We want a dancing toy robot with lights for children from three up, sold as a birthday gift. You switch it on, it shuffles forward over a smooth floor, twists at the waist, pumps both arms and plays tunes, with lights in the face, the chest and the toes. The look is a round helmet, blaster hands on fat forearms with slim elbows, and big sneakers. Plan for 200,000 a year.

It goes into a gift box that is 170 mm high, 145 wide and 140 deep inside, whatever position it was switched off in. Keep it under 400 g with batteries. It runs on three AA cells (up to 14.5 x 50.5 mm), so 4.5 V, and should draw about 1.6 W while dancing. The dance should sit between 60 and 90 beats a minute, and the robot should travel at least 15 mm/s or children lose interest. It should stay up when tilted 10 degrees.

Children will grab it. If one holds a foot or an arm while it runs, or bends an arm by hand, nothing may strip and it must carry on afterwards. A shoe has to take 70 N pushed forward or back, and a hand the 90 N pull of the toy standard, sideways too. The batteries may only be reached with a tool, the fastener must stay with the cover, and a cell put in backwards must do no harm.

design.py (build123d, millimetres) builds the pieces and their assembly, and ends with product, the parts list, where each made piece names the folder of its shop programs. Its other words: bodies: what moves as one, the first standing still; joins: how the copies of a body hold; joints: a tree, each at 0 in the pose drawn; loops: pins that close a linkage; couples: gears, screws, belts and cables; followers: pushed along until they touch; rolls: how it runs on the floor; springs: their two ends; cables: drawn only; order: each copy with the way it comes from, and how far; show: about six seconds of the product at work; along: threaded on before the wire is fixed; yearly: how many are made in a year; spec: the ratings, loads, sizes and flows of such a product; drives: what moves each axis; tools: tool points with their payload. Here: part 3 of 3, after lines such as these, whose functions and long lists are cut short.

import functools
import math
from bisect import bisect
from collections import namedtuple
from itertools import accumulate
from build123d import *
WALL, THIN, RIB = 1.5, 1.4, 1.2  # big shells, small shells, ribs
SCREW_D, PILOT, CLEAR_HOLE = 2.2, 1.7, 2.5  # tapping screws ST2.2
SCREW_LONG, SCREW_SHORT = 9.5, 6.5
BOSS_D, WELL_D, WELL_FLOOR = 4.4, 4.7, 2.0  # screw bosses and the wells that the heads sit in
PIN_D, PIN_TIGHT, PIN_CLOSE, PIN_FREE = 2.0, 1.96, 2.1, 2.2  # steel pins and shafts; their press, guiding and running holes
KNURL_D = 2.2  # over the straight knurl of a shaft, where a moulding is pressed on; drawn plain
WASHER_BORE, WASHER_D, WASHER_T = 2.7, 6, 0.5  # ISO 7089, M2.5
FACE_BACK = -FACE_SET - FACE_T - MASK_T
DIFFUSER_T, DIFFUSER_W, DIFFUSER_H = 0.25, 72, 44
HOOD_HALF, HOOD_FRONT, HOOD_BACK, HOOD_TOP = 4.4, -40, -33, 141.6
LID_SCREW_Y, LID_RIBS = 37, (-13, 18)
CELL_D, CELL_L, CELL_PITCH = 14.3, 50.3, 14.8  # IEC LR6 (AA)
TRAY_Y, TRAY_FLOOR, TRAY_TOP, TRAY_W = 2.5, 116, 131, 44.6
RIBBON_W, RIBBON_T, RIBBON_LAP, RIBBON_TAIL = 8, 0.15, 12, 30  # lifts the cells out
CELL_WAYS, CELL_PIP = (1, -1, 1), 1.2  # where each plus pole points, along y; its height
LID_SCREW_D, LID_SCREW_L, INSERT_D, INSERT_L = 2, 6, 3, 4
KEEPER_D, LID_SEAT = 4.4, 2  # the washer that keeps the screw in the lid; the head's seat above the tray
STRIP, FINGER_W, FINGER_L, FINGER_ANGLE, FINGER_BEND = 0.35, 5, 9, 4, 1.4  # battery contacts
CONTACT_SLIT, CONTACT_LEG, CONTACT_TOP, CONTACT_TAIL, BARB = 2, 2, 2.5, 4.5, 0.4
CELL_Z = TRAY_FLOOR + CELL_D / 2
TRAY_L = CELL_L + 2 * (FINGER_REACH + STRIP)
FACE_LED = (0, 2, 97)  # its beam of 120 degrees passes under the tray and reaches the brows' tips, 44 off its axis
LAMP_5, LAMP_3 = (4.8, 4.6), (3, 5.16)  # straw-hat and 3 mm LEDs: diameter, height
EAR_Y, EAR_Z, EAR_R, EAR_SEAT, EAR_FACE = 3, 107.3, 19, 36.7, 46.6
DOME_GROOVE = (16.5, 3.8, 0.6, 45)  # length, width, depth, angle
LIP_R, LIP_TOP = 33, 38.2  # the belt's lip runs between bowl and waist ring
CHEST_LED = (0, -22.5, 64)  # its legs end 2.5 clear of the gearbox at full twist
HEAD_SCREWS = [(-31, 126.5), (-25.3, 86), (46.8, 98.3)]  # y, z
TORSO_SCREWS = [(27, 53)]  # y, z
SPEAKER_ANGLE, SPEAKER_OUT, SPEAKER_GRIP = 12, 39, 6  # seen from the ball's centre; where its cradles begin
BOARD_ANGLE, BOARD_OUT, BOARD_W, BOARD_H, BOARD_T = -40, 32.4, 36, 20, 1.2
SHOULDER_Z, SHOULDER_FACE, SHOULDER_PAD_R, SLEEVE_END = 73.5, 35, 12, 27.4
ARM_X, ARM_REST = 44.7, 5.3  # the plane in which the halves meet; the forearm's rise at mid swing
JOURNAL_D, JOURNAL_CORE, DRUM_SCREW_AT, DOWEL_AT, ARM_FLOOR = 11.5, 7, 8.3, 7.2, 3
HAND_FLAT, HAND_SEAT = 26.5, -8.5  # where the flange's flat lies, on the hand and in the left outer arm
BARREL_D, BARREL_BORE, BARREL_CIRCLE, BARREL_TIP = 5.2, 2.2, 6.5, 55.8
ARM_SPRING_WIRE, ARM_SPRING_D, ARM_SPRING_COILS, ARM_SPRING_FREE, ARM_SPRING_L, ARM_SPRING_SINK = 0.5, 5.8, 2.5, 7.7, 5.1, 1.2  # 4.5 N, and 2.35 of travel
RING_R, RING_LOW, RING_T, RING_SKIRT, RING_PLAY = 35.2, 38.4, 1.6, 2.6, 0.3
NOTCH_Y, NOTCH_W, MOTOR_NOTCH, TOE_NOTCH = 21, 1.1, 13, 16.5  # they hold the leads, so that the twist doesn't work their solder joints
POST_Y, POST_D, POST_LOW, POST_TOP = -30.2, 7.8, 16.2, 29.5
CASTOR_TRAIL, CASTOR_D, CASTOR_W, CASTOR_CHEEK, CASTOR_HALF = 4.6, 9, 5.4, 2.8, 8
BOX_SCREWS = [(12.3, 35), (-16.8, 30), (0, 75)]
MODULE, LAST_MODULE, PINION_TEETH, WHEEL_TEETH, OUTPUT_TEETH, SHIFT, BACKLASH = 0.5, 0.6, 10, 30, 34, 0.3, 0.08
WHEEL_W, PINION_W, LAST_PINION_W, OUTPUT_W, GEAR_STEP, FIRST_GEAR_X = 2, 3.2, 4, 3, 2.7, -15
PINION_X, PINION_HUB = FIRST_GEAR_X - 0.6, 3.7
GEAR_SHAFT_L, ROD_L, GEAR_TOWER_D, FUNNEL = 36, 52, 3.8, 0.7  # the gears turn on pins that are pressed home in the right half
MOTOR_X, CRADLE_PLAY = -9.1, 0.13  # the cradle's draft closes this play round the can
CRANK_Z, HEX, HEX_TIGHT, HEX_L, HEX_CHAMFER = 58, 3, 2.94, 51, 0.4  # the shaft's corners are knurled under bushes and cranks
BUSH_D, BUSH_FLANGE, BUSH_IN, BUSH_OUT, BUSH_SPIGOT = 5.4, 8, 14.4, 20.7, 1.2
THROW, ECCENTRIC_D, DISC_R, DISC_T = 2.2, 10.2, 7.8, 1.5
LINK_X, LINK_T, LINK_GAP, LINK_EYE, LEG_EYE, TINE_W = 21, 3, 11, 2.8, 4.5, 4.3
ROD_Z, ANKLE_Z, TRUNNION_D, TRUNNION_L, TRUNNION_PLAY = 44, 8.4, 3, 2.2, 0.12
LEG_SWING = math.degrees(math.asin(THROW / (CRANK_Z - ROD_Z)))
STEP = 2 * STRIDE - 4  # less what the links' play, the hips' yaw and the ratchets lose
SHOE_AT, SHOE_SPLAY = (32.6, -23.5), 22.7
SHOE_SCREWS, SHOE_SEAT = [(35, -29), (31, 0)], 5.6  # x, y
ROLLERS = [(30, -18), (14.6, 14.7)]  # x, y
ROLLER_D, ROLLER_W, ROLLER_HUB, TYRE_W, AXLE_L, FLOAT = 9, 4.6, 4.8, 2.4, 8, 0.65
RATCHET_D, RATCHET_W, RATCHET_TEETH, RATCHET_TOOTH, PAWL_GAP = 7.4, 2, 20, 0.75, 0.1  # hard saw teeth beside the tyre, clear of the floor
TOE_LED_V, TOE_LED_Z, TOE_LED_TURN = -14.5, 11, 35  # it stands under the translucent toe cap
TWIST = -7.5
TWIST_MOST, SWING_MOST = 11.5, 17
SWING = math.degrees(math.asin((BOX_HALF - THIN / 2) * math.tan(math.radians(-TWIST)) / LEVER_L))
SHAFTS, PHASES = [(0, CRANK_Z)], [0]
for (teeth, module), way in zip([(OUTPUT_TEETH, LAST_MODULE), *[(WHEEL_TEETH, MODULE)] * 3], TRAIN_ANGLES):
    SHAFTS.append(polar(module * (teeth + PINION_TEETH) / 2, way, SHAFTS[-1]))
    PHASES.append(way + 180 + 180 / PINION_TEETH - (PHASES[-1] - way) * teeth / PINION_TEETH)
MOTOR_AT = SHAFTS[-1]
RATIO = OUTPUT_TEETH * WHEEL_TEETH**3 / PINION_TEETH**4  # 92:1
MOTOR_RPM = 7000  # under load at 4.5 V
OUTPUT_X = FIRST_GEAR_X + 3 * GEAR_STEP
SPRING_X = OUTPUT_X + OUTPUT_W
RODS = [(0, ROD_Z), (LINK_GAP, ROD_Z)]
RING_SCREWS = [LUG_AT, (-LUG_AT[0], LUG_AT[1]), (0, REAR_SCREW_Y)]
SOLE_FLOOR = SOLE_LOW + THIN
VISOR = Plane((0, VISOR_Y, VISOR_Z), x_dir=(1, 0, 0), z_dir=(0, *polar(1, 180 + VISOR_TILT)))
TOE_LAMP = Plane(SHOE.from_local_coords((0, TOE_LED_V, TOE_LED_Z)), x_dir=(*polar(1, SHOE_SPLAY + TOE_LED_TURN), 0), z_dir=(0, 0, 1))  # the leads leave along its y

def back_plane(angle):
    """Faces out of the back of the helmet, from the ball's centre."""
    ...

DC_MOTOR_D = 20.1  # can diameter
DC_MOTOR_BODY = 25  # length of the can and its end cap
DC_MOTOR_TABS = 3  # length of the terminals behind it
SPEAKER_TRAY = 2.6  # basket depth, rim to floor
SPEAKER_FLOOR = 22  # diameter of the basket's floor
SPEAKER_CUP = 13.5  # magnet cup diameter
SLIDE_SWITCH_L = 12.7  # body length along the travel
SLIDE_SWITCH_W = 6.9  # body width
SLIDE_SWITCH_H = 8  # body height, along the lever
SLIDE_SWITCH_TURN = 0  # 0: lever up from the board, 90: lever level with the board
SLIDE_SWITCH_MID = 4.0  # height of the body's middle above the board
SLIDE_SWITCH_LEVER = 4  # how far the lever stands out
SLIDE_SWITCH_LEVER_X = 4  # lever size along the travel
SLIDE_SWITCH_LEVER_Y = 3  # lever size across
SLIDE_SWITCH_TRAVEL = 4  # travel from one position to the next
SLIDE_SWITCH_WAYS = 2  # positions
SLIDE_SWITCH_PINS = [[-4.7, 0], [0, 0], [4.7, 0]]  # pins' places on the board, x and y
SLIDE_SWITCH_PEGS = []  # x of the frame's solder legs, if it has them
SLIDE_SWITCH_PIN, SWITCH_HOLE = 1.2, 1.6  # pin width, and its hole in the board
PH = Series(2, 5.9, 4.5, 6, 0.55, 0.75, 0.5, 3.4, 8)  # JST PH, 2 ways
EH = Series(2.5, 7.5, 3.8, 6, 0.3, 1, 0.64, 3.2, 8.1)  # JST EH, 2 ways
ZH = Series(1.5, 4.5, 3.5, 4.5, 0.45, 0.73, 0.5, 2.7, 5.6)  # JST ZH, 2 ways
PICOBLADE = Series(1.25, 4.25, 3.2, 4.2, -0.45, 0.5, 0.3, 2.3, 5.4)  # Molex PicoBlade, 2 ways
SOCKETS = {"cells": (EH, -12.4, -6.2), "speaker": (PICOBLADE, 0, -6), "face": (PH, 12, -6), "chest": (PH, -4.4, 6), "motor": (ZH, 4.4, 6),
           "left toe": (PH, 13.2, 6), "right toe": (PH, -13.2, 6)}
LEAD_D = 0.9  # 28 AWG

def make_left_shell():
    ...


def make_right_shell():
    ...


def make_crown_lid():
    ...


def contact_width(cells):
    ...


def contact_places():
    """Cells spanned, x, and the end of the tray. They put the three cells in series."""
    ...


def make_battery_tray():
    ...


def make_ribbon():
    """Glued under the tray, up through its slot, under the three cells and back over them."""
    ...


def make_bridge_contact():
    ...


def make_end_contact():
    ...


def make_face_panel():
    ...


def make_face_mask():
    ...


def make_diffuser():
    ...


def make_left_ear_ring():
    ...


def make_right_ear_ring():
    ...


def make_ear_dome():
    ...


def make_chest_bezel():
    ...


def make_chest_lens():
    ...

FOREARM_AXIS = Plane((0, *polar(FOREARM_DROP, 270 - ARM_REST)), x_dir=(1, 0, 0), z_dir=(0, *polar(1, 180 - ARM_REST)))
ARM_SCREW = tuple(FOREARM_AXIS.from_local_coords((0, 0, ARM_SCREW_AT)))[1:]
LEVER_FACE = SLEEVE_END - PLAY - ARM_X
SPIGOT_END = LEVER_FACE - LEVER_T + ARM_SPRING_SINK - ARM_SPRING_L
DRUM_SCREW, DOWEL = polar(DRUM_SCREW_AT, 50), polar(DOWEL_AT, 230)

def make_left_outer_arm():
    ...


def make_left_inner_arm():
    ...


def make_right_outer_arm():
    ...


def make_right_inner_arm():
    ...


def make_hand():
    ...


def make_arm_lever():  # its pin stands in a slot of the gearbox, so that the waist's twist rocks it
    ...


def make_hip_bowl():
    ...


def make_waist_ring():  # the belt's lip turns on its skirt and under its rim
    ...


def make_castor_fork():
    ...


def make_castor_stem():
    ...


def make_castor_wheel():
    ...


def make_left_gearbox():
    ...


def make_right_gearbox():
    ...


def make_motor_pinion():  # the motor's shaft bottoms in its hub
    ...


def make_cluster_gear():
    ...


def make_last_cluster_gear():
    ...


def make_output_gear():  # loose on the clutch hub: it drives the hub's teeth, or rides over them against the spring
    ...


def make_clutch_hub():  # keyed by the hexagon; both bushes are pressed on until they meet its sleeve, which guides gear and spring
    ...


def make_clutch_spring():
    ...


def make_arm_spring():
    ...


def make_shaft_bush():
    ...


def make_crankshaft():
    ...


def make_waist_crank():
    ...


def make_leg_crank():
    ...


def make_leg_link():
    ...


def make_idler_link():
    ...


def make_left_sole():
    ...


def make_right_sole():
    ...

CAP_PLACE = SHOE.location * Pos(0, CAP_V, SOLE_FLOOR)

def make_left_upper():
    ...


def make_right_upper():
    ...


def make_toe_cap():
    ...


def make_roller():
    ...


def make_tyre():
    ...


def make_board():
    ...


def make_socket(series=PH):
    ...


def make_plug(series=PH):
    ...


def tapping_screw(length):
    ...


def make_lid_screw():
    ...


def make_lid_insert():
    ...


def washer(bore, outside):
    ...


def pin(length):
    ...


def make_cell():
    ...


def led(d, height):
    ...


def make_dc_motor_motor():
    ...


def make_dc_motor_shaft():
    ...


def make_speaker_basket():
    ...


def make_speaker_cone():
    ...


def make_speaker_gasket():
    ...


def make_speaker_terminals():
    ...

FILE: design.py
def make_slide_switch_body():
    run = SLIDE_SWITCH_TRAVEL * (SLIDE_SWITCH_WAYS - 1)
    with BuildPart() as body:
        with Locations(Location((0, 0, SLIDE_SWITCH_MID), (SLIDE_SWITCH_TURN, 0, 0))):
            Box(SLIDE_SWITCH_L - 0.4, SLIDE_SWITCH_W - 0.4, SLIDE_SWITCH_H)  # base
            with Locations((0, 0, 0.4)):
                Box(SLIDE_SWITCH_L, SLIDE_SWITCH_W, SLIDE_SWITCH_H - 0.8)  # steel frame folded round it
            with Locations((0, 0, SLIDE_SWITCH_H / 2)):
                Box(SLIDE_SWITCH_LEVER_X + run + 0.2, SLIDE_SWITCH_LEVER_Y + 0.2, 2, mode=Mode.SUBTRACT)
        with Locations(*[(x, y, -1.2) for x, y in SLIDE_SWITCH_PINS]):
            Box(SLIDE_SWITCH_PIN, 0.4, 4)
        for x in SLIDE_SWITCH_PEGS:
            with Locations((x, 0, -1)):
                Box(0.3, 1.1, 4)
    return body.part


def make_slide_switch_lever():
    with BuildPart() as lever:  # drawn at the -x end of its travel
        with Locations(Location((-SLIDE_SWITCH_TRAVEL * (SLIDE_SWITCH_WAYS - 1) / 2, 0, SLIDE_SWITCH_MID), (SLIDE_SWITCH_TURN, 0, 0))):
            with Locations((0, 0, SLIDE_SWITCH_H / 2 - 0.95)):
                Box(SLIDE_SWITCH_LEVER_X, SLIDE_SWITCH_LEVER_Y, SLIDE_SWITCH_LEVER + 0.95, align=(Align.CENTER, Align.CENTER, Align.MIN))
    return lever.part


# ---------------------------------------------------------------- where everything stands

WAIST = Rot(0, 0, TWIST)  # carries all that turns with the torso
SIDES = {1: "left", -1: "right"}


def along_x(x, at, turn=0, way=1):
    """Puts a piece's z along x (or against it), at x and at (y, z)."""
    return Plane((x, *at), x_dir=(0, 1, 0), z_dir=(way, 0, 0)).location * Rot(0, 0, turn)


def arm_place(s):
    return WAIST * Pos(s * ARM_X, 0, SHOULDER_Z) * Rot(-s * SWING, 0, 0)


def contact_place(x, end):
    return WAIST * Plane((x, TRAY_Y + end * TRAY_L / 2, TRAY_FLOOR), x_dir=(end, 0, 0), z_dir=(0, -end, 0)).location


def cell_place(k):
    way = CELL_WAYS[k]
    return WAIST * Plane(((k - 1) * CELL_PITCH, TRAY_Y - way * CELL_L / 2, CELL_Z), x_dir=(1, 0, 0), z_dir=(0, way, 0)).location


def cap_place(s):
    return Pos(s * CAP_PLACE.position.X, CAP_PLACE.position.Y, SOLE_FLOOR) * Rot(0, 0, s * SHOE_SPLAY)


def lamp_place(s):
    return Pos(s * TOE_LAMP.origin.X, TOE_LAMP.origin.Y, TOE_LED_Z) * Rot(0, 0, s * (SHOE_SPLAY + TOE_LED_TURN))


def forward(at):
    return WAIST * Plane(at, x_dir=(1, 0, 0), z_dir=(0, -1, 0)).location


BOARD = WAIST * back_plane(BOARD_ANGLE).offset(BOARD_OUT).location

SPEAKER = WAIST * back_plane(SPEAKER_ANGLE).offset(SPEAKER_OUT).location * Rot(0, 0, 180)
PLUGS = {name: BOARD * Pos(x, y, 0) * Rot(180, 0, 0) * Pos(0, series.shift, 0) for name, (series, x, y) in SOCKETS.items()}
LAMP_PLUGS = [PLUGS[name] for name, (series, x, y) in SOCKETS.items() if series is PH]
CASTOR = Pos(0, POST_Y, 0)
MOTOR = along_x(MOTOR_X, MOTOR_AT, way=-1)
WHEELS = [(s, s * x, y) for s in SIDES for x, y in ROLLERS]

if __name__ == "__main__":
    long_screw, short_screw = tapping_screw(SCREW_LONG), tapping_screw(SCREW_SHORT)
    ear_dome, hand, lever, cluster, bush = make_ear_dome(), make_hand(), make_arm_lever(), make_cluster_gear(), make_shaft_bush()
    leg_link, idler_link, toe_cap, roller, cell = make_leg_link(), make_idler_link(), make_toe_cap(), make_roller(), make_cell()
    tyre, small_led = make_tyre(), led(*LAMP_3)
    contacts = {1: make_end_contact(), 2: make_bridge_contact()}
    gear_shaft, rod, axle = pin(GEAR_SHAFT_L), pin(ROD_L), pin(AXLE_L)
    assembly = Compound(children=[
        Pos() * make_hip_bowl(),  # Hip bowl-1
        Pos() * make_waist_ring(),  # Waist ring-1
        *[Pos(*at, RING_LOW + RING_T) * long_screw for at in RING_SCREWS],  # Ring screw
        CASTOR * make_castor_fork(),  # Castor fork-1
        CASTOR * along_x(0, (CASTOR_TRAIL, CASTOR_D / 2)) * make_castor_wheel(),  # Castor wheel-1
        CASTOR * along_x(-CASTOR_HALF + 1, (CASTOR_TRAIL, CASTOR_D / 2)) * pin(2 * CASTOR_HALF - 2),  # Castor pin-1
        CASTOR * make_castor_stem(),  # Castor stem-1
        Pos() * make_left_gearbox(),  # Left gearbox-1
        Pos() * make_right_gearbox(),  # Right gearbox-1
        *[along_x(-WELL_FLOOR - 0.8, at, way=-1) * long_screw for at in BOX_SCREWS],  # Gearbox screw
        MOTOR * make_dc_motor_motor(),  # Motor-1
        MOTOR * make_dc_motor_shaft(),  # Motor shaft-1
        along_x(PINION_X, MOTOR_AT, PHASES[4]) * make_motor_pinion(),  # Motor pinion-1
        *[along_x(FIRST_GEAR_X + k * GEAR_STEP, SHAFTS[3 - k], PHASES[3 - k]) * cluster for k in range(2)],  # Cluster gear
        along_x(FIRST_GEAR_X + 2 * GEAR_STEP, SHAFTS[1], PHASES[1]) * make_last_cluster_gear(),  # Last cluster gear-1
        *[along_x(-GEAR_SHAFT_L / 2, SHAFTS[3 - k]) * gear_shaft for k in range(3)],  # Gear shaft
        along_x(0, SHAFTS[0]) * make_crankshaft(),  # Crankshaft-1
        along_x(OUTPUT_X, SHAFTS[0]) * make_output_gear(),  # Output gear-1
        along_x(OUTPUT_X, SHAFTS[0]) * make_clutch_hub(),  # Clutch hub-1
        along_x(SPRING_X, SHAFTS[0]) * make_clutch_spring(),  # Clutch spring-1
        *[along_x(s * BUSH_IN, SHAFTS[0], way=s) * bush for s in SIDES],  # Shaft bush
        along_x(BUSH_OUT, SHAFTS[0]) * make_waist_crank(),  # Waist crank-1
        along_x(-BUSH_OUT, SHAFTS[0], way=-1) * make_leg_crank(),  # Leg crank-1
        *[along_x(-ROD_L / 2, at) * rod for at in RODS],  # Guide rod
        *[along_x(s * (LINK_X + LINK_T / 2), RODS[0]) * leg_link for s in SIDES],  # Leg link
        *[along_x(s * (LINK_X + LINK_T / 2), RODS[1]) * idler_link for s in SIDES],  # Idler link
        Pos() * make_left_sole(),  # Left sole-1
        Pos() * make_right_sole(),  # Right sole-1
        Pos() * make_left_upper(),  # Left upper-1
        Pos() * make_right_upper(),  # Right upper-1
        *[cap_place(s) * toe_cap for s in SIDES],  # Toe cap
        *[lamp_place(s) * small_led for s in SIDES],  # Toe LED
        *[Pos(s * x, y, SHOE_SEAT - THIN) * Rot(180, 0, 0) * short_screw for s in SIDES for x, y in SHOE_SCREWS],  # Shoe screw
        *[along_x(x, (y, ROLLER_D / 2)) * roller for s, x, y in WHEELS],  # Roller
        *[along_x(x + RATCHET_W - ROLLER_W / 2, (y, ROLLER_D / 2)) * tyre for s, x, y in WHEELS],  # Tyre
        *[along_x(x - AXLE_L / 2, (y, ROLLER_D / 2)) * axle for s, x, y in WHEELS],  # Roller axle
        WAIST * make_left_shell(),  # Left shell-1
        WAIST * make_right_shell(),  # Right shell-1
        *[WAIST * along_x(-WELL_FLOOR - 0.8, at, way=-1) * long_screw for at in HEAD_SCREWS + TORSO_SCREWS],  # Shell screw
        WAIST * make_crown_lid(),  # Crown lid-1
        WAIST * Pos(0, LID_SCREW_Y, TRAY_TOP + LID_SEAT) * make_lid_screw(),  # Lid screw-1
        WAIST * Pos(0, LID_SCREW_Y, TRAY_TOP + 0.1) * washer(LID_SCREW_D, KEEPER_D),  # Retaining washer-1
        WAIST * Pos(0, LID_SCREW_Y, TRAY_TOP) * make_lid_insert(),  # Lid insert-1
        WAIST * make_battery_tray(),  # Battery tray-1
        *[contact_place(x, end) * contacts[cells] for cells, x, end in contact_places()[:2]],  # Bridge contact
        *[contact_place(x, end) * contacts[cells] for cells, x, end in contact_places()[2:]],  # End contact
        *[cell_place(k) * cell for k in range(3)],  # Cell
        WAIST * make_ribbon(),  # Ribbon-1
        WAIST * VISOR.location * make_face_panel(),  # Face panel-1
        WAIST * VISOR.offset(FACE_BACK).location * make_face_mask(),  # Face mask-1
        WAIST * VISOR.offset(FACE_BACK - DIFFUSER_T).location * make_diffuser(),  # Diffuser-1
        forward(FACE_LED) * led(*LAMP_5),  # Face LED-1
        WAIST * make_left_ear_ring(),  # Left ear ring-1
        WAIST * make_right_ear_ring(),  # Right ear ring-1
        *[WAIST * along_x(0, (EAR_Y, EAR_Z), DOME_GROOVE[3] if s > 0 else 180 - DOME_GROOVE[3], s) * ear_dome for s in SIDES],  # Ear dome
        *[WAIST * along_x(s * (EAR_SEAT - WALL), (EAR_Y, EAR_Z), way=-s) * long_screw for s in SIDES],  # Ear screw
        WAIST * make_chest_bezel(),  # Chest bezel-1
        WAIST * make_chest_lens(),  # Chest lens-1
        forward(CHEST_LED) * small_led,  # Chest LED-1
        BOARD * make_board(),  # Board-1
        BOARD * Pos(0, 0, BOARD_T) * make_slide_switch_body(),  # Switch-1
        BOARD * Pos(0, 0, BOARD_T) * make_slide_switch_lever(),  # Switch lever-1
        *[place * make_socket() for place in LAMP_PLUGS],  # Socket
        *[place * make_plug() for place in LAMP_PLUGS],  # Plug
        PLUGS["cells"] * make_socket(EH),  # Supply socket-1
        PLUGS["cells"] * make_plug(EH),  # Supply plug-1
        PLUGS["speaker"] * make_socket(PICOBLADE),  # Speaker socket-1
        PLUGS["speaker"] * make_plug(PICOBLADE),  # Speaker plug-1
        PLUGS["motor"] * make_socket(ZH),  # Motor socket-1
        PLUGS["motor"] * make_plug(ZH),  # Motor plug-1
        SPEAKER * make_speaker_basket(),  # Speaker-1
        SPEAKER * make_speaker_cone(),  # Speaker cone-1
        SPEAKER * make_speaker_gasket(),  # Speaker gasket-1
        SPEAKER * make_speaker_terminals(),  # Speaker terminals-1
        arm_place(1) * make_left_outer_arm(),  # Left outer arm-1
        arm_place(1) * make_left_inner_arm(),  # Left inner arm-1
        arm_place(-1) * make_right_outer_arm(),  # Right outer arm-1
        arm_place(-1) * make_right_inner_arm(),  # Right inner arm-1
        *[arm_place(s) * FOREARM_AXIS.location * Rot(0, 0, 90 - s * (90 - HAND_SEAT) - HAND_FLAT) * hand for s in SIDES],  # Hand
        *[arm_place(s) * along_x(-s * ARM_FLOOR, at, way=-s) * long_screw for s in SIDES for at in (ARM_SCREW, DRUM_SCREW)],  # Arm screw
        *[arm_place(s) * along_x(s * LEVER_FACE, (0, 0), 90 + 90 * s, -s) * lever for s in SIDES],  # Arm lever
        *[arm_place(s) * along_x(s * SPIGOT_END, (0, 0), way=s) * make_arm_spring() for s in SIDES],  # Arm spring
        *[arm_place(s) * along_x(s * SPIGOT_END, (0, 0), way=-s) * washer(WASHER_BORE, WASHER_D) for s in SIDES],  # Lever washer
        *[arm_place(s) * along_x(s * (SPIGOT_END - WASHER_T), (0, 0), way=-s) * long_screw for s in SIDES],  # Lever screw
    ])


# ---------------------------------------------------------------- the product

def made(name, material, finish, **more):
    return {name: {"folder": name.lower().replace(" ", "_"), "material": material, "finish": finish, **more}}


def copies(name, *numbers):
    return [f"{name}-{n}" for n in numbers]


def spot(place, x=0, y=0, z=0):
    return [round(v, 3) for v in (place * Pos(x, y, z)).position]


def way(place, x, y, z):
    return [round(b - a, 4) for a, b in zip(place.position, (place * Pos(x, y, z)).position)]


def put(names, source=None, travel=30, **more):
    step = {"put": [names] if isinstance(names, str) else list(names), **more}
    return {**step, "from": list(source), "travel": travel} if source else step


BLUE, RED, MINT, CREAM, SILVER = "#0f5c9c plastic", "#dc1f36 plastic", "#3ccfb0 plastic", "#eadfd0 plastic", "#8d8d90 plastic"
WHITE, GREY, CLEAR_BLUE = "#ecece8 plastic", "#55595e plastic", "clear #22a8dc plastic"
POM = "acetal (POM)"
MOTOR_NAME = "small brushed DC motor 130, 6 V, 11500 rpm, knurled shaft"
SPEAKER_NAME = "small loudspeaker 28 x 5, 8 ohm, 0.5 W"
SWITCH_NAME = "slide switch SPDT, 12.7 x 6.9, 4 mm travel, lever 4"
X, Y, Z, DOWN = (1, 0, 0), (0, 1, 0), (0, 0, 1), (0, 0, -1)
LEFT, RIGHT, AHEAD, BEHIND = way(WAIST, 1, 0, 0), way(WAIST, -1, 0, 0), way(WAIST, 0, -1, 0), way(WAIST, 0, 1, 0)

pieces = {}
for name, material, finish in [
        ("Left shell", "ABS", BLUE), ("Right shell", "ABS", BLUE), ("Crown lid", "ABS", BLUE), ("Battery tray", "ABS", BLUE), ("Ear dome", "ABS", BLUE),
        ("Left ear ring", "ABS", SILVER), ("Right ear ring", "ABS", SILVER),
        ("Face panel", "PC", "clear #78787c plastic"), ("Face mask", "ABS", "#0c0c0d plastic"), ("Diffuser", "PET", "translucent #d8d6dc plastic"),
        ("Chest bezel", "ABS", MINT), ("Chest lens", "PC", "clear #1468b4 plastic"), ("Hand", "PC", CLEAR_BLUE), ("Arm lever", POM, WHITE),
        ("Left outer arm", "PC+ABS", CREAM), ("Left inner arm", "PC+ABS", CREAM), ("Right outer arm", "PC+ABS", CREAM), ("Right inner arm", "PC+ABS", CREAM),
        ("Hip bowl", "ABS", RED), ("Waist ring", "ABS", RED), ("Castor fork", POM, WHITE), ("Castor wheel", POM, WHITE),
        ("Left gearbox", "PA6", GREY), ("Right gearbox", "PA6", GREY), ("Motor pinion", POM, WHITE), ("Cluster gear", POM, WHITE), ("Last cluster gear", POM, WHITE),
        ("Output gear", "PA6", WHITE), ("Clutch hub", POM, WHITE), ("Shaft bush", POM, WHITE), ("Waist crank", POM, WHITE), ("Leg crank", POM, WHITE),
        ("Clutch spring", "spring steel", "steel"), ("Arm spring", "spring steel", "steel"), ("Crankshaft", "free-cutting steel 11SMnPb30", "steel"),
        ("Castor stem", "cold-heading steel C10C", "zinc steel"), ("Leg link", "PA6-GF30", MINT), ("Idler link", "PA6", MINT), ("Left sole", "ABS", MINT), ("Right sole", "ABS", MINT),
        ("Left upper", "ABS", MINT), ("Right upper", "ABS", MINT), ("Toe cap", "ABS", f"translucent {RED}"), ("Roller", POM, WHITE), ("Tyre", "TPU", "#3a3d40 plastic"), ("Board", "FR4", "green")]:
    pieces |= made(name, material, finish)
for name in ("Bridge contact", "End contact"):
    pieces |= made(name, "stainless spring steel 301", "nickel", flexible=True)
pieces |= {f"{name} screw": {"bought": f"TAPPING {SCREW_D}x{SCREW_LONG}"} for name in ("Ring", "Gearbox", "Shell", "Ear", "Arm", "Lever")}
for name, kind, length in (("Gear shaft", f"knurled to {KNURL_D} at one end", GEAR_SHAFT_L), ("Castor pin", f"knurled to {KNURL_D} at one end", 2 * CASTOR_HALF - 2), ("Guide rod", "plain", ROD_L)):
    pieces[name] = {"bought": f"hardened steel toy shaft {PIN_D:g} x {length}, {kind}", "material": "hardened shaft steel", "finish": "steel", "grams": round(0.0247 * length, 2)}
pieces |= {
    "Shoe screw": {"bought": f"TAPPING {SCREW_D}x{SCREW_SHORT}"}, "Roller axle": {"bought": f"ISO2338 2x{AXLE_L}"},
    "Ribbon": {"bought": f"polyester ribbon {RIBBON_W} x {RIBBON_T}", "material": "fabric", "finish": "#c0281e fabric", "grams": 0.1, "flexible": True},
    "Lever washer": {"bought": "ISO7089 M2.5"}, "Cell": {"bought": "CELL AA", "grams": 23},
    "Lid screw": {"bought": f"ISO7045 M{LID_SCREW_D}x{LID_SCREW_L}"}, "Lid insert": {"bought": f"INSERT M{LID_SCREW_D}x{INSERT_L}"},
    "Retaining washer": {"bought": "nylon retaining washer for an M2 screw", "material": "PA6", "finish": WHITE, "grams": 0.01,
                         "threads": [{"male": False, "d": LID_SCREW_D, "pitch": 0.4, "from": [0, 0, WASHER_T], "to": [0, 0, 0]}]},
    "Face LED": {"bought": "straw-hat LED 4.8 mm, 120 degree beam, violet-white, 20 mA", "material": "epoxy", "finish": "clear #8a5cff", "grams": 0.2},
    "Chest LED": {"bought": "LED 3", "finish": "clear #30ff90"}, "Toe LED": {"bought": "LED 3", "finish": "clear #ff4030"},
    "Motor": {"bought": MOTOR_NAME, "material": "steel", "finish": "zinc steel", "grams": 16.6},
    "Motor shaft": {"bought": MOTOR_NAME, "material": "steel", "finish": "steel", "grams": 0.27},
    "Speaker": {"bought": SPEAKER_NAME, "material": "zinc steel", "finish": "zinc steel", "grams": 5.2},
    "Speaker cone": {"bought": SPEAKER_NAME, "material": "paper or polyester film", "finish": "black", "grams": 0.16, "flexible": True},
    "Speaker gasket": {"bought": SPEAKER_NAME, "material": "grey board", "finish": "grey", "grams": 0.08},
    "Speaker terminals": {"bought": SPEAKER_NAME, "material": "epoxy board with solder pads", "finish": "green", "grams": 0.03},
    "Socket": {"bought": "JST PH board socket B2B-PH-K, 2 ways, 2 A", "material": "PA6", "finish": WHITE, "grams": 0.15},
    "Plug": {"bought": "JST PH plug PHR-2 with crimped contacts, 2 A", "material": "PA6", "finish": WHITE, "grams": 0.1},
    "Supply socket": {"bought": "JST EH board socket B2B-EH-A, 2 ways, 3 A", "material": "PA6", "finish": WHITE, "grams": 0.17},
    "Supply plug": {"bought": "JST EH plug EHR-2 with crimped contacts, 3 A", "material": "PA6", "finish": WHITE, "grams": 0.13},
    "Speaker socket": {"bought": "Molex PicoBlade board socket 53047-0210, 2 ways, 1 A", "material": "PA6", "finish": WHITE, "grams": 0.06},
    "Speaker plug": {"bought": "Molex PicoBlade plug 51021-0200 with crimped contacts, 1 A", "material": "PA6", "finish": WHITE, "grams": 0.04},
    "Motor socket": {"bought": "JST ZH board socket B2B-ZR, 2 ways, 1 A", "material": "PA6", "finish": WHITE, "grams": 0.08},
    "Motor plug": {"bought": "JST ZH plug ZHR-2 with crimped contacts, 1 A", "material": "PA6", "finish": WHITE, "grams": 0.05},
    "Switch": {"bought": SWITCH_NAME, "material": "zinc steel", "finish": "zinc steel", "grams": 1.4},
    "Switch lever": {"bought": SWITCH_NAME, "material": "pom", "finish": "black plastic", "grams": 0.1}}

SPEAKER_PARTS = ["Speaker-1", "Speaker cone-1", "Speaker gasket-1", "Speaker terminals-1"]
ALL_SOCKETS, ALL_PLUGS = ([*copies(name.title(), *range(1, len(LAMP_PLUGS) + 1)), *(f"{use} {name}-1" for use in ("Supply", "Speaker", "Motor"))] for name in ("socket", "plug"))
bodies = {
    "hips": ["Hip bowl-1", "Waist ring-1", "Left gearbox-1", "Right gearbox-1", "Motor-1", *copies("Gear shaft", 1, 2, 3)],
    "torso": ["Left shell-1", "Right shell-1", "Crown lid-1", "Lid screw-1", "Retaining washer-1", "Lid insert-1", "Battery tray-1", "Ribbon-1", "Face panel-1", "Face mask-1", "Diffuser-1", "Face LED-1",
              "Left ear ring-1", "Right ear ring-1", "Chest bezel-1", "Chest lens-1", "Chest LED-1", "Board-1", "Switch-1", *SPEAKER_PARTS, *ALL_SOCKETS, *ALL_PLUGS,
              *copies("Shell screw", 1, 2, 3, 4), *copies("Cell", 1, 2, 3), *(f"{name}-{n}" for name in ("Bridge contact", "End contact", "Ear dome", "Ear screw") for n in (1, 2))],
    "crankshaft": ["Crankshaft-1", "Output gear-1", "Clutch hub-1", "Clutch spring-1", "Shaft bush-1", "Shaft bush-2", "Waist crank-1", "Leg crank-1"],
    "rotor": ["Motor shaft-1", "Motor pinion-1"],
    "castor": ["Castor fork-1", "Castor pin-1", "Castor stem-1"],
    "castor wheel": ["Castor wheel-1"],
    "switch lever": ["Switch lever-1"]}
# The bezel is glued across the seam after the running test. It seals the body for good, so that a child can't free the lens; only the cells are changed.
joins = [["Motor pinion-1", "Motor shaft-1", "press"], ["Castor pin-1", "Castor fork-1", "press"], ["Lid insert-1", "Battery tray-1", "press"],
         ["Castor stem-1", "Castor fork-1", "press"], ["Ribbon-1", "Battery tray-1", "glue"], ["Diffuser-1", "Face mask-1", "glue"], ["Face LED-1", "Battery tray-1", "glue"], ["Chest LED-1", "Chest lens-1", "glue"],
         ["Chest bezel-1", "Left shell-1", "glue"], ["Chest bezel-1", "Right shell-1", "glue"], ["Switch-1", "Board-1", "solder"],
         *([socket, "Board-1", "solder"] for socket in ALL_SOCKETS), *([plug, socket, "press"] for plug, socket in zip(ALL_PLUGS, ALL_SOCKETS)),
         *([name, "Crankshaft-1", "press"] for name in ("Shaft bush-1", "Shaft bush-2", "Waist crank-1", "Leg crank-1")),
         *([f"{name} contact-{n}", "Battery tray-1", "snap"] for name in ("Bridge", "End") for n in (1, 2))]
joints = [
    {"name": "crank", "type": "hinge", "on": "hips", "moves": "crankshaft", "at": [0, *SHAFTS[0]], "axis": X},
    {"name": "motor", "type": "hinge", "on": "hips", "moves": "rotor", "at": [MOTOR_X, *MOTOR_AT], "axis": X},
    {"name": "waist", "type": "hinge", "on": "hips", "moves": "torso", "at": [0, 0, LIP_TOP - 1], "axis": Z, "range": [-TWIST_MOST - TWIST, TWIST_MOST - TWIST]},
    {"name": "castor swivel", "type": "hinge", "on": "hips", "moves": "castor", "at": [0, POST_Y, POST_LOW + 5], "axis": Z},
    {"name": "castor roll", "type": "hinge", "on": "castor", "moves": "castor wheel", "at": spot(CASTOR, 0, CASTOR_TRAIL, CASTOR_D / 2), "axis": way(CASTOR, 1, 0, 0)},
    {"name": "switch", "type": "slide", "on": "torso", "moves": "switch lever", "at": spot(BOARD, 0, 0, BOARD_T + SLIDE_SWITCH_H), "axis": LEFT, "range": [0, SLIDE_SWITCH_TRAVEL]}]
couples, loops, wheels = [], [], [["castor roll", "Castor wheel-1"]]
followers = [{"joint": "waist", "between": ["Left shell-1", "Waist crank-1"], "pushed": True}]

before = ("crank", "Output gear-1", OUTPUT_TEETH)
CLUSTERS = {3: "Last cluster gear-1", 2: "Cluster gear-2", 1: "Cluster gear-1"}
for n, gear in CLUSTERS.items():
    bodies[f"cluster {n}"] = [gear]
    joins.append([f"Gear shaft-{n}", "Right gearbox-1", "press"])
    joints.append({"name": f"gear {n}", "type": "hinge", "on": "hips", "moves": f"cluster {n}", "at": [FIRST_GEAR_X + (n - 1) * GEAR_STEP + WHEEL_W, *SHAFTS[4 - n]], "axis": X})
    couples.append({"follows": f"gear {n}", "drive": before[0], "ratio": -before[2] / PINION_TEETH, "between": [gear, before[1]]})
    before = (f"gear {n}", gear, WHEEL_TEETH)
couples.append({"follows": "motor", "drive": before[0], "ratio": -WHEEL_TEETH / PINION_TEETH, "between": ["Motor pinion-1", before[1]]})

springs = [{"copy": "Clutch spring-1", "from": ["crankshaft", [SPRING_X, *SHAFTS[0]]], "to": ["crankshaft", [BUSH_IN, *SHAFTS[0]]]}]
arm_groups, shoe_groups = [], []
for n, (s, side) in enumerate(SIDES.items(), 1):
    Side, x, outward = side.title(), s * (LINK_X + LINK_T / 2), way(WAIST, s, 0, 0)
    inward, swing = way(WAIST, -s, 0, 0), [-LEG_SWING - 0.1, LEG_SWING + 0.1]
    bodies[f"{side} arm"] = [f"{Side} outer arm-1", f"{Side} inner arm-1", *copies("Arm screw", 2 * n - 1, 2 * n),
                             *(f"{name}-{n}" for name in ("Hand", "Arm lever", "Arm spring", "Lever washer", "Lever screw"))]
    springs.append({"copy": f"Arm spring-{n}", "from": [f"{side} arm", spot(arm_place(s), s * SPIGOT_END)], "to": [f"{side} arm", spot(arm_place(s), s * (SPIGOT_END + ARM_SPRING_L))]})
    bodies[f"{side} leg"], bodies[f"{side} idler"] = [f"Leg link-{n}"], [f"Idler link-{n}"]
    bodies[f"{side} shoe"] = [f"{Side} sole-1", f"{Side} upper-1", f"Toe cap-{n}", f"Toe LED-{n}", *copies("Shoe screw", 2 * n - 1, 2 * n)]
    joins += [[f"Toe LED-{n}", f"{Side} sole-1", "glue"], [f"{Side} inner arm-1", f"{Side} outer arm-1", "glue"]]
    joints += [
        # The range is the driven one; a hand can force the arm some degrees further, until it meets helmet or belt
        {"name": f"{side} shoulder", "type": "hinge", "on": "torso", "moves": f"{side} arm", "at": spot(WAIST, s * (SLEEVE_END + SHOULDER_FACE) / 2, 0, SHOULDER_Z), "axis": LEFT,
         "range": [s * SWING - SWING_MOST, s * SWING + SWING_MOST]},
        {"name": f"{side} hip", "type": "hinge", "on": "hips", "moves": f"{side} leg", "at": [x, *RODS[0]], "axis": X, "range": swing},
        {"name": f"{side} idler", "type": "hinge", "on": "hips", "moves": f"{side} idler", "at": [x, *RODS[1]], "axis": X, "range": swing},
        {"name": f"{side} ankle", "type": "hinge", "on": f"{side} leg", "moves": f"{side} shoe", "at": [x, 0, ANKLE_Z], "axis": X, "range": swing}]
    loops += [{"between": [f"{side} leg", "crankshaft"], "type": "slot", "at": [x, 0, CRANK_Z + s * THROW], "axis": X, "along": Z},
              {"between": [f"{side} shoe", f"{side} idler"], "at": [x, LINK_GAP, ANKLE_Z], "axis": X}]
    followers.append({"joint": f"{side} shoulder", "between": [f"Arm lever-{n}", f"{Side} gearbox-1"], "pushed": True})
    arm_groups.append({"group": f"{side} arm", "steps": [
        put(f"{Side} outer arm-1"), put(f"Hand-{n}", inward), put(f"{Side} inner arm-1", inward), put(copies("Arm screw", 2 * n - 1, 2 * n), inward)]})
    arm_groups.append({"group": f"{side} side", "steps": [
        put(f"{Side} shell-1"), put(f"{Side} ear ring-1", outward), put(f"Ear dome-{n}", outward), put(f"Ear screw-{n}", inward, 50), put(f"@{side} arm", outward),
        put(f"Arm lever-{n}", inward, 40), put(f"Arm spring-{n}", inward, 40), put(f"Lever washer-{n}", inward, 40), put(f"Lever screw-{n}", inward, 40)]})
    for k, place in zip((2 * n - 1, 2 * n), ("toe", "heel")):
        at = [*WHEELS[k - 1][1:], ROLLER_D / 2]
        bodies[f"{side} {place} axle"], bodies[f"{side} {place} roller"] = [f"Roller axle-{k}"], [f"Roller-{k}", f"Tyre-{k}"]
        joins.append([f"Tyre-{k}", f"Roller-{k}", "press"])
        joints += [{"name": f"{side} {place} float", "type": "slide", "on": f"{side} shoe", "moves": f"{side} {place} axle", "at": at, "axis": Y, "range": [-FLOAT, 0], "holds_by": "load"},
                   {"name": f"{side} {place} roll", "type": "hinge", "on": f"{side} {place} axle", "moves": f"{side} {place} roller", "at": at, "axis": X}]
        wheels.append([f"{side} {place} roll", f"Tyre-{k}"])
        shoe_groups.append({"group": f"roller {k}", "steps": [put(f"Roller-{k}"), put(f"Tyre-{k}", X, 10), put(f"Roller axle-{k}", X, 10)]})
    shoe_groups.append({"group": f"{side} shoe", "steps": [
        put(f"{Side} sole-1"), put(f"@roller {2 * n - 1}", Z), put(f"@roller {2 * n}", Z), put(f"Toe LED-{n}", Z), put([f"Leg link-{n}", f"Idler link-{n}"], Z), put(f"Toe cap-{n}", Z),
        put(f"{Side} upper-1", Z, 70), put(copies("Shoe screw", 2 * n - 1, 2 * n), DOWN, 15)]})

order = [
    {"group": "motor", "steps": [put(["Motor-1", "Motor shaft-1"]), put("Motor pinion-1", (-1, 0, 0), 10)]},
    {"group": "crankshaft", "steps": [put("Crankshaft-1"), put("Shaft bush-2", (-1, 0, 0), 15), put("Clutch hub-1", X, 45), put("Output gear-1", X, 35),
                                      put("Clutch spring-1", X, 35), put("Shaft bush-1", X, 15)]},
    {"group": "gearbox", "steps": [put("Right gearbox-1"), put(copies("Gear shaft", 1, 2, 3), X, 40), *(put(CLUSTERS[n], X, 40) for n in (1, 2, 3)), put("@crankshaft", X, 50),
                                   put("@motor", X, 40), put("Left gearbox-1", X, 40), put(copies("Gearbox screw", 1, 2, 3), (-1, 0, 0))]},
    {"group": "castor", "steps": [put("Castor fork-1"), put("Castor wheel-1", DOWN, 15), put("Castor pin-1", X, 20)]},
    *shoe_groups, *arm_groups,
    {"group": "tray", "steps": [put("Battery tray-1"), put(copies("Bridge contact", 1, 2) + copies("End contact", 1, 2), Z), put("Lid insert-1", Z, 10), put("Face LED-1", DOWN, 15),
                                put("Ribbon-1", in_place="threaded")]},
    {"group": "face", "steps": [put("Face panel-1"), *(put(name, way(WAIST * VISOR.location, 0, 0, -1), 10) for name in ("Face mask-1", "Diffuser-1"))]},
    # The board is plugged up while a gripper holds it beside the open shell. The toes' leads are threaded up the legs before their contacts click into the plugs.
    {"group": "board", "steps": [put("Board-1"), put(["Switch-1", "Switch lever-1"], way(BOARD, 0, 0, 1), 10), put(ALL_SOCKETS, way(BOARD, 0, 0, -1), 10),
                                 put(ALL_PLUGS, way(BOARD, 0, 0, -1), 10)]},
    {"group": "lens", "steps": [put("Chest lens-1"), put("Chest LED-1", BEHIND, 10)]},
    put("Hip bowl-1"), put("@castor", DOWN), put("Castor stem-1", Z), put("@left shoe", DOWN, 60), put("@right shoe", DOWN, 60),
    put("@gearbox", Z, 60), put(copies("Guide rod", 1, 2), X, 60), put("Waist ring-1", Z, 60), put(copies("Ring screw", 1, 2, 3), Z, 60),
    put("Waist crank-1", X, 20), put("Leg crank-1", (-1, 0, 0), 20),
    put("@left side", LEFT, 60), put("@tray", RIGHT, 40), put("@face", RIGHT, 50), put("@board", RIGHT, 40), put(SPEAKER_PARTS, RIGHT, 30),
    put("@right side", RIGHT, 60), put(copies("Shell screw", 1, 2, 3, 4), RIGHT, 50), put("@lens", AHEAD, 20), put("Chest bezel-1", AHEAD, 20),
    # The screw runs through the retaining washer at its first fitting, and stays in the lid from then on.
    put(copies("Cell", 1, 2, 3), Z, 45), put("Retaining washer-1", Z),
    put("Crown lid-1", way(WAIST, 0, 0.96, 0.26), 100, turn={"at": spot(WAIST, 0, HOOD_BACK, HOOD_TOP - THIN), "axis": LEFT, "angle": 18}),
    put("Lid screw-1", Z)]


def lead(colour, socket, pole, *points):
    """From its terminal through (body, place, direction) to one pole of a plug; places are in that body's own frame."""
    frames = {"torso": WAIST}
    through = [[body, spot(frames.get(body, Pos()), *at), way(frames.get(body, Pos()), *Vector(heading).normalized())] for body, at, heading in points]
    series = SOCKETS[socket][0]
    plug = ["torso", spot(PLUGS[socket], pole * series.pitch / 2, 0, series.mated), way(PLUGS[socket], 0, 0, -1)]
    return {"d": LEAD_D, "finish": f"{colour} plastic", "through": [*through, plug]}


# One rail: 4.5 V from three AA cells, 0.35 A running and 1 A with the motor stalled, on 28 AWG leads (1.4 A). Plugs: J1 EH (3 A), J2 PicoBlade (1 A), J5 ZH (1 A), the lamps PH (2 A).
#   Cells      end contacts - red and black - J1 - Q3 against reversed cells - resettable fuse F1, 1.1 A - slide switch SW1, which cuts everything
#   Speaker    8 ohm, 0.5 W; two PWM pins of the voice chip U1 - push-pull followers Q2 and Q4 to Q6, 0.36 A at the peaks, no DC - J2 - yellow pair
#   Face LED   15 mA; output of U1 through R2 - J3 - white and blue
#   Chest LED  10 mA; output of U1 through R3 - J4 - green and blue, over the gearbox
#   Motor      0.6 A stalled; MOSFET Q1 (5.7 A) with flyback diode D1 - J5 - red and black, down the back with a slack bow, and through a notch in the waist ring
#   Toe LEDs   7.5 mA each; output of U1 through R5 and R6 - J6 and J7 - orange and blue, through notches in the waist ring, a slack loop in the bowl, and down between the links
# There is no brake, encoder or sensor.
TAIL_X, TAIL_Y, TAIL_Z = CELL_PITCH - (contact_width(1) - CONTACT_LEG) / 2, (TRAY_L - STRIP) / 2, TRAY_FLOOR - CONTACT_TAIL
TAB_X, TAB_Y = MOTOR_X + DC_MOTOR_BODY + DC_MOTOR_TABS, 0.33 * DC_MOTOR_D
cables = [
    lead("red", "cells", 1, ("torso", (-TAIL_X, TRAY_Y + TAIL_Y, TAIL_Z), DOWN), ("torso", (-TAIL_X, 28.6, 103), DOWN)),
    lead("black", "cells", -1, ("torso", (TAIL_X, TRAY_Y - TAIL_Y, TAIL_Z), DOWN), ("torso", (11, -16, 106.5), Y), ("torso", (2, 10, 106), (-1, 1, 0)), ("torso", (-13, 26, 100), (0, 1, -0.3))),
    lead("black", "motor", -1, ("hips", (TAB_X, MOTOR_AT[0] + TAB_Y, MOTOR_AT[1]), (0.1, 1, 0)), ("hips", (18.6, 14, 28.5), (-0.3, 1, 0.3)), ("hips", (MOTOR_NOTCH, NOTCH_Y - 0.5, RING_LOW + RING_T / 2), Z),
         ("hips", (12.2, 19.6, 52), Z), ("torso", (7, 24, 66), Z), ("torso", (3.4, 12.5, 83), Z), ("torso", (3.4, 17.5, 89.2), Y)),
    lead("red", "motor", 1, ("hips", (TAB_X, MOTOR_AT[0] - TAB_Y, MOTOR_AT[1] - 1), DOWN), ("hips", (19.1, -3, 21.5), Y), ("hips", (19, 14, 25), (-0.2, 1, 0.5)), ("hips", (MOTOR_NOTCH, NOTCH_Y + 0.5, RING_LOW + RING_T / 2), Z),
         ("hips", (13.8, 19.6, 52), Z), ("torso", (9, 24, 66), Z), ("torso", (5.4, 12.5, 83), Z), ("torso", (5.4, 17.5, 89.2), Y))]

for pole, face_colour, chest_colour in ((1, "white", "green"), (-1, "blue", "blue")):
    pad = WAIST.inverse() * SPEAKER * Pos(-pole * 0.1 * SPEAKER_CUP, -(SPEAKER_FLOOR + SPEAKER_CUP) / 4, -SPEAKER_TRAY - 1.3)
    x = pole * 1.25
    cables += [
        lead("yellow", "speaker", pole, ("torso", spot(pad), way(pad, 0, 0, -1)), ("torso", (x, 34, 107.5), (0, -1, 0)), ("torso", (x, 28.6, 102), DOWN)),
        lead(face_colour, "face", pole, ("torso", (x, FACE_LED[1] + 4, FACE_LED[2]), Y), ("torso", (x + 8, 20, 101), (0.6, 1, 0))),
        lead(chest_colour, "chest", pole, ("torso", (x, CHEST_LED[1] + 3.4, CHEST_LED[2] + 0.25), (0, 0.2, 1)), ("torso", (x - 2, -11, 78), (0, 0.3, 1)), ("torso", (x - 7, 0, 95.5), Y),
             ("torso", (x - 4.4, 17, 91), (0, 1, -0.5)))]
    for s, side in SIDES.items():
        leg, lamp, apart = LINK_X + LINK_T / 2, lamp_place(s), s * pole * 0.5  # apart: outward
        path = [(f"{side} shoe", (27 + apart, -26.5, 6.5), (-0.7, 0.7, 0)), (f"{side} shoe", (leg + apart, -14, 5), Y), (f"{side} shoe", (leg + apart, 1.5, 4.5), Y),
                (f"{side} shoe", (leg + apart, LINK_GAP / 2, 9), Z), (f"{side} leg", (leg + apart, LINK_GAP / 2, 22), Z), ("hips", (26.5 + apart, 11, 30), Y),
                ("hips", (22, 20 + apart, 32), (-1, 0.2, 0.4)), ("hips", (TOE_NOTCH, NOTCH_Y + apart, RING_LOW + RING_T / 2), Z), ("hips", (TOE_NOTCH + apart, 19, 52), Z),
                ("torso", (14 + apart, 22, 66), Z), ("torso", (13.2 + 2 * apart, 12.5, 83), Z), ("torso", (13.2 + 2 * apart, 17.5, 89.2), Y)]
        cables.append(lead("orange" if pole > 0 else "blue", f"{side} toe", pole, (f"{side} shoe", spot(lamp, x, 0, -4), way(lamp, 0, 1, 0)),
                           *((body, (s * at[0], *at[1:]), (s * heading[0], *heading[1:])) for body, at, heading in path)))

CRANK_SPEED, SHOW_TURNS = round(6 * MOTOR_RPM / RATIO), 7
product = {
    "name": "Dancing toy robot with lights", "yearly": 200000,
    "pieces": pieces, "bodies": bodies, "joins": joins, "joints": joints, "loops": loops, "couples": couples, "followers": followers,
    # At 4.5 V the motor gives 0.5 mN m at 7000 rpm; 92:1 at 65% makes 0.03 N m at 76 rpm. The clutch sets the peak, before the motor stalls at 0.16.
    "drives": [{"joint": "crank", "by": ["Motor-1", "Motor shaft-1"], "rated": 0.03, "peak": 0.09, "speed": CRANK_SPEED}],
    "rolls": {"along": [0, -1, 0], "wheels": wheels},
    # The hands carry nothing.
    "tools": [{"on": f"Hand-{n}", "at": spot(arm_place(s) * FOREARM_AXIS.location, 0, 0, BARREL_TIP), "payload_kg": 0} for n, s in enumerate(SIDES, 1)],
    "springs": springs, "cables": cables, "order": order,
    "show": [{"move": {"switch": SLIDE_SWITCH_TRAVEL}, "seconds": 0.4}, {"light": True, "seconds": 0.4},
             {"move": {"crank": 360 * SHOW_TURNS, "roll": 2 * STEP * SHOW_TURNS}, "seconds": round(360 * SHOW_TURNS / CRANK_SPEED, 1), "steady": True}],
    "spec": {"grams": 285, "size": [115, 120, 150], "volts": 4.5, "watts": 1.6}}
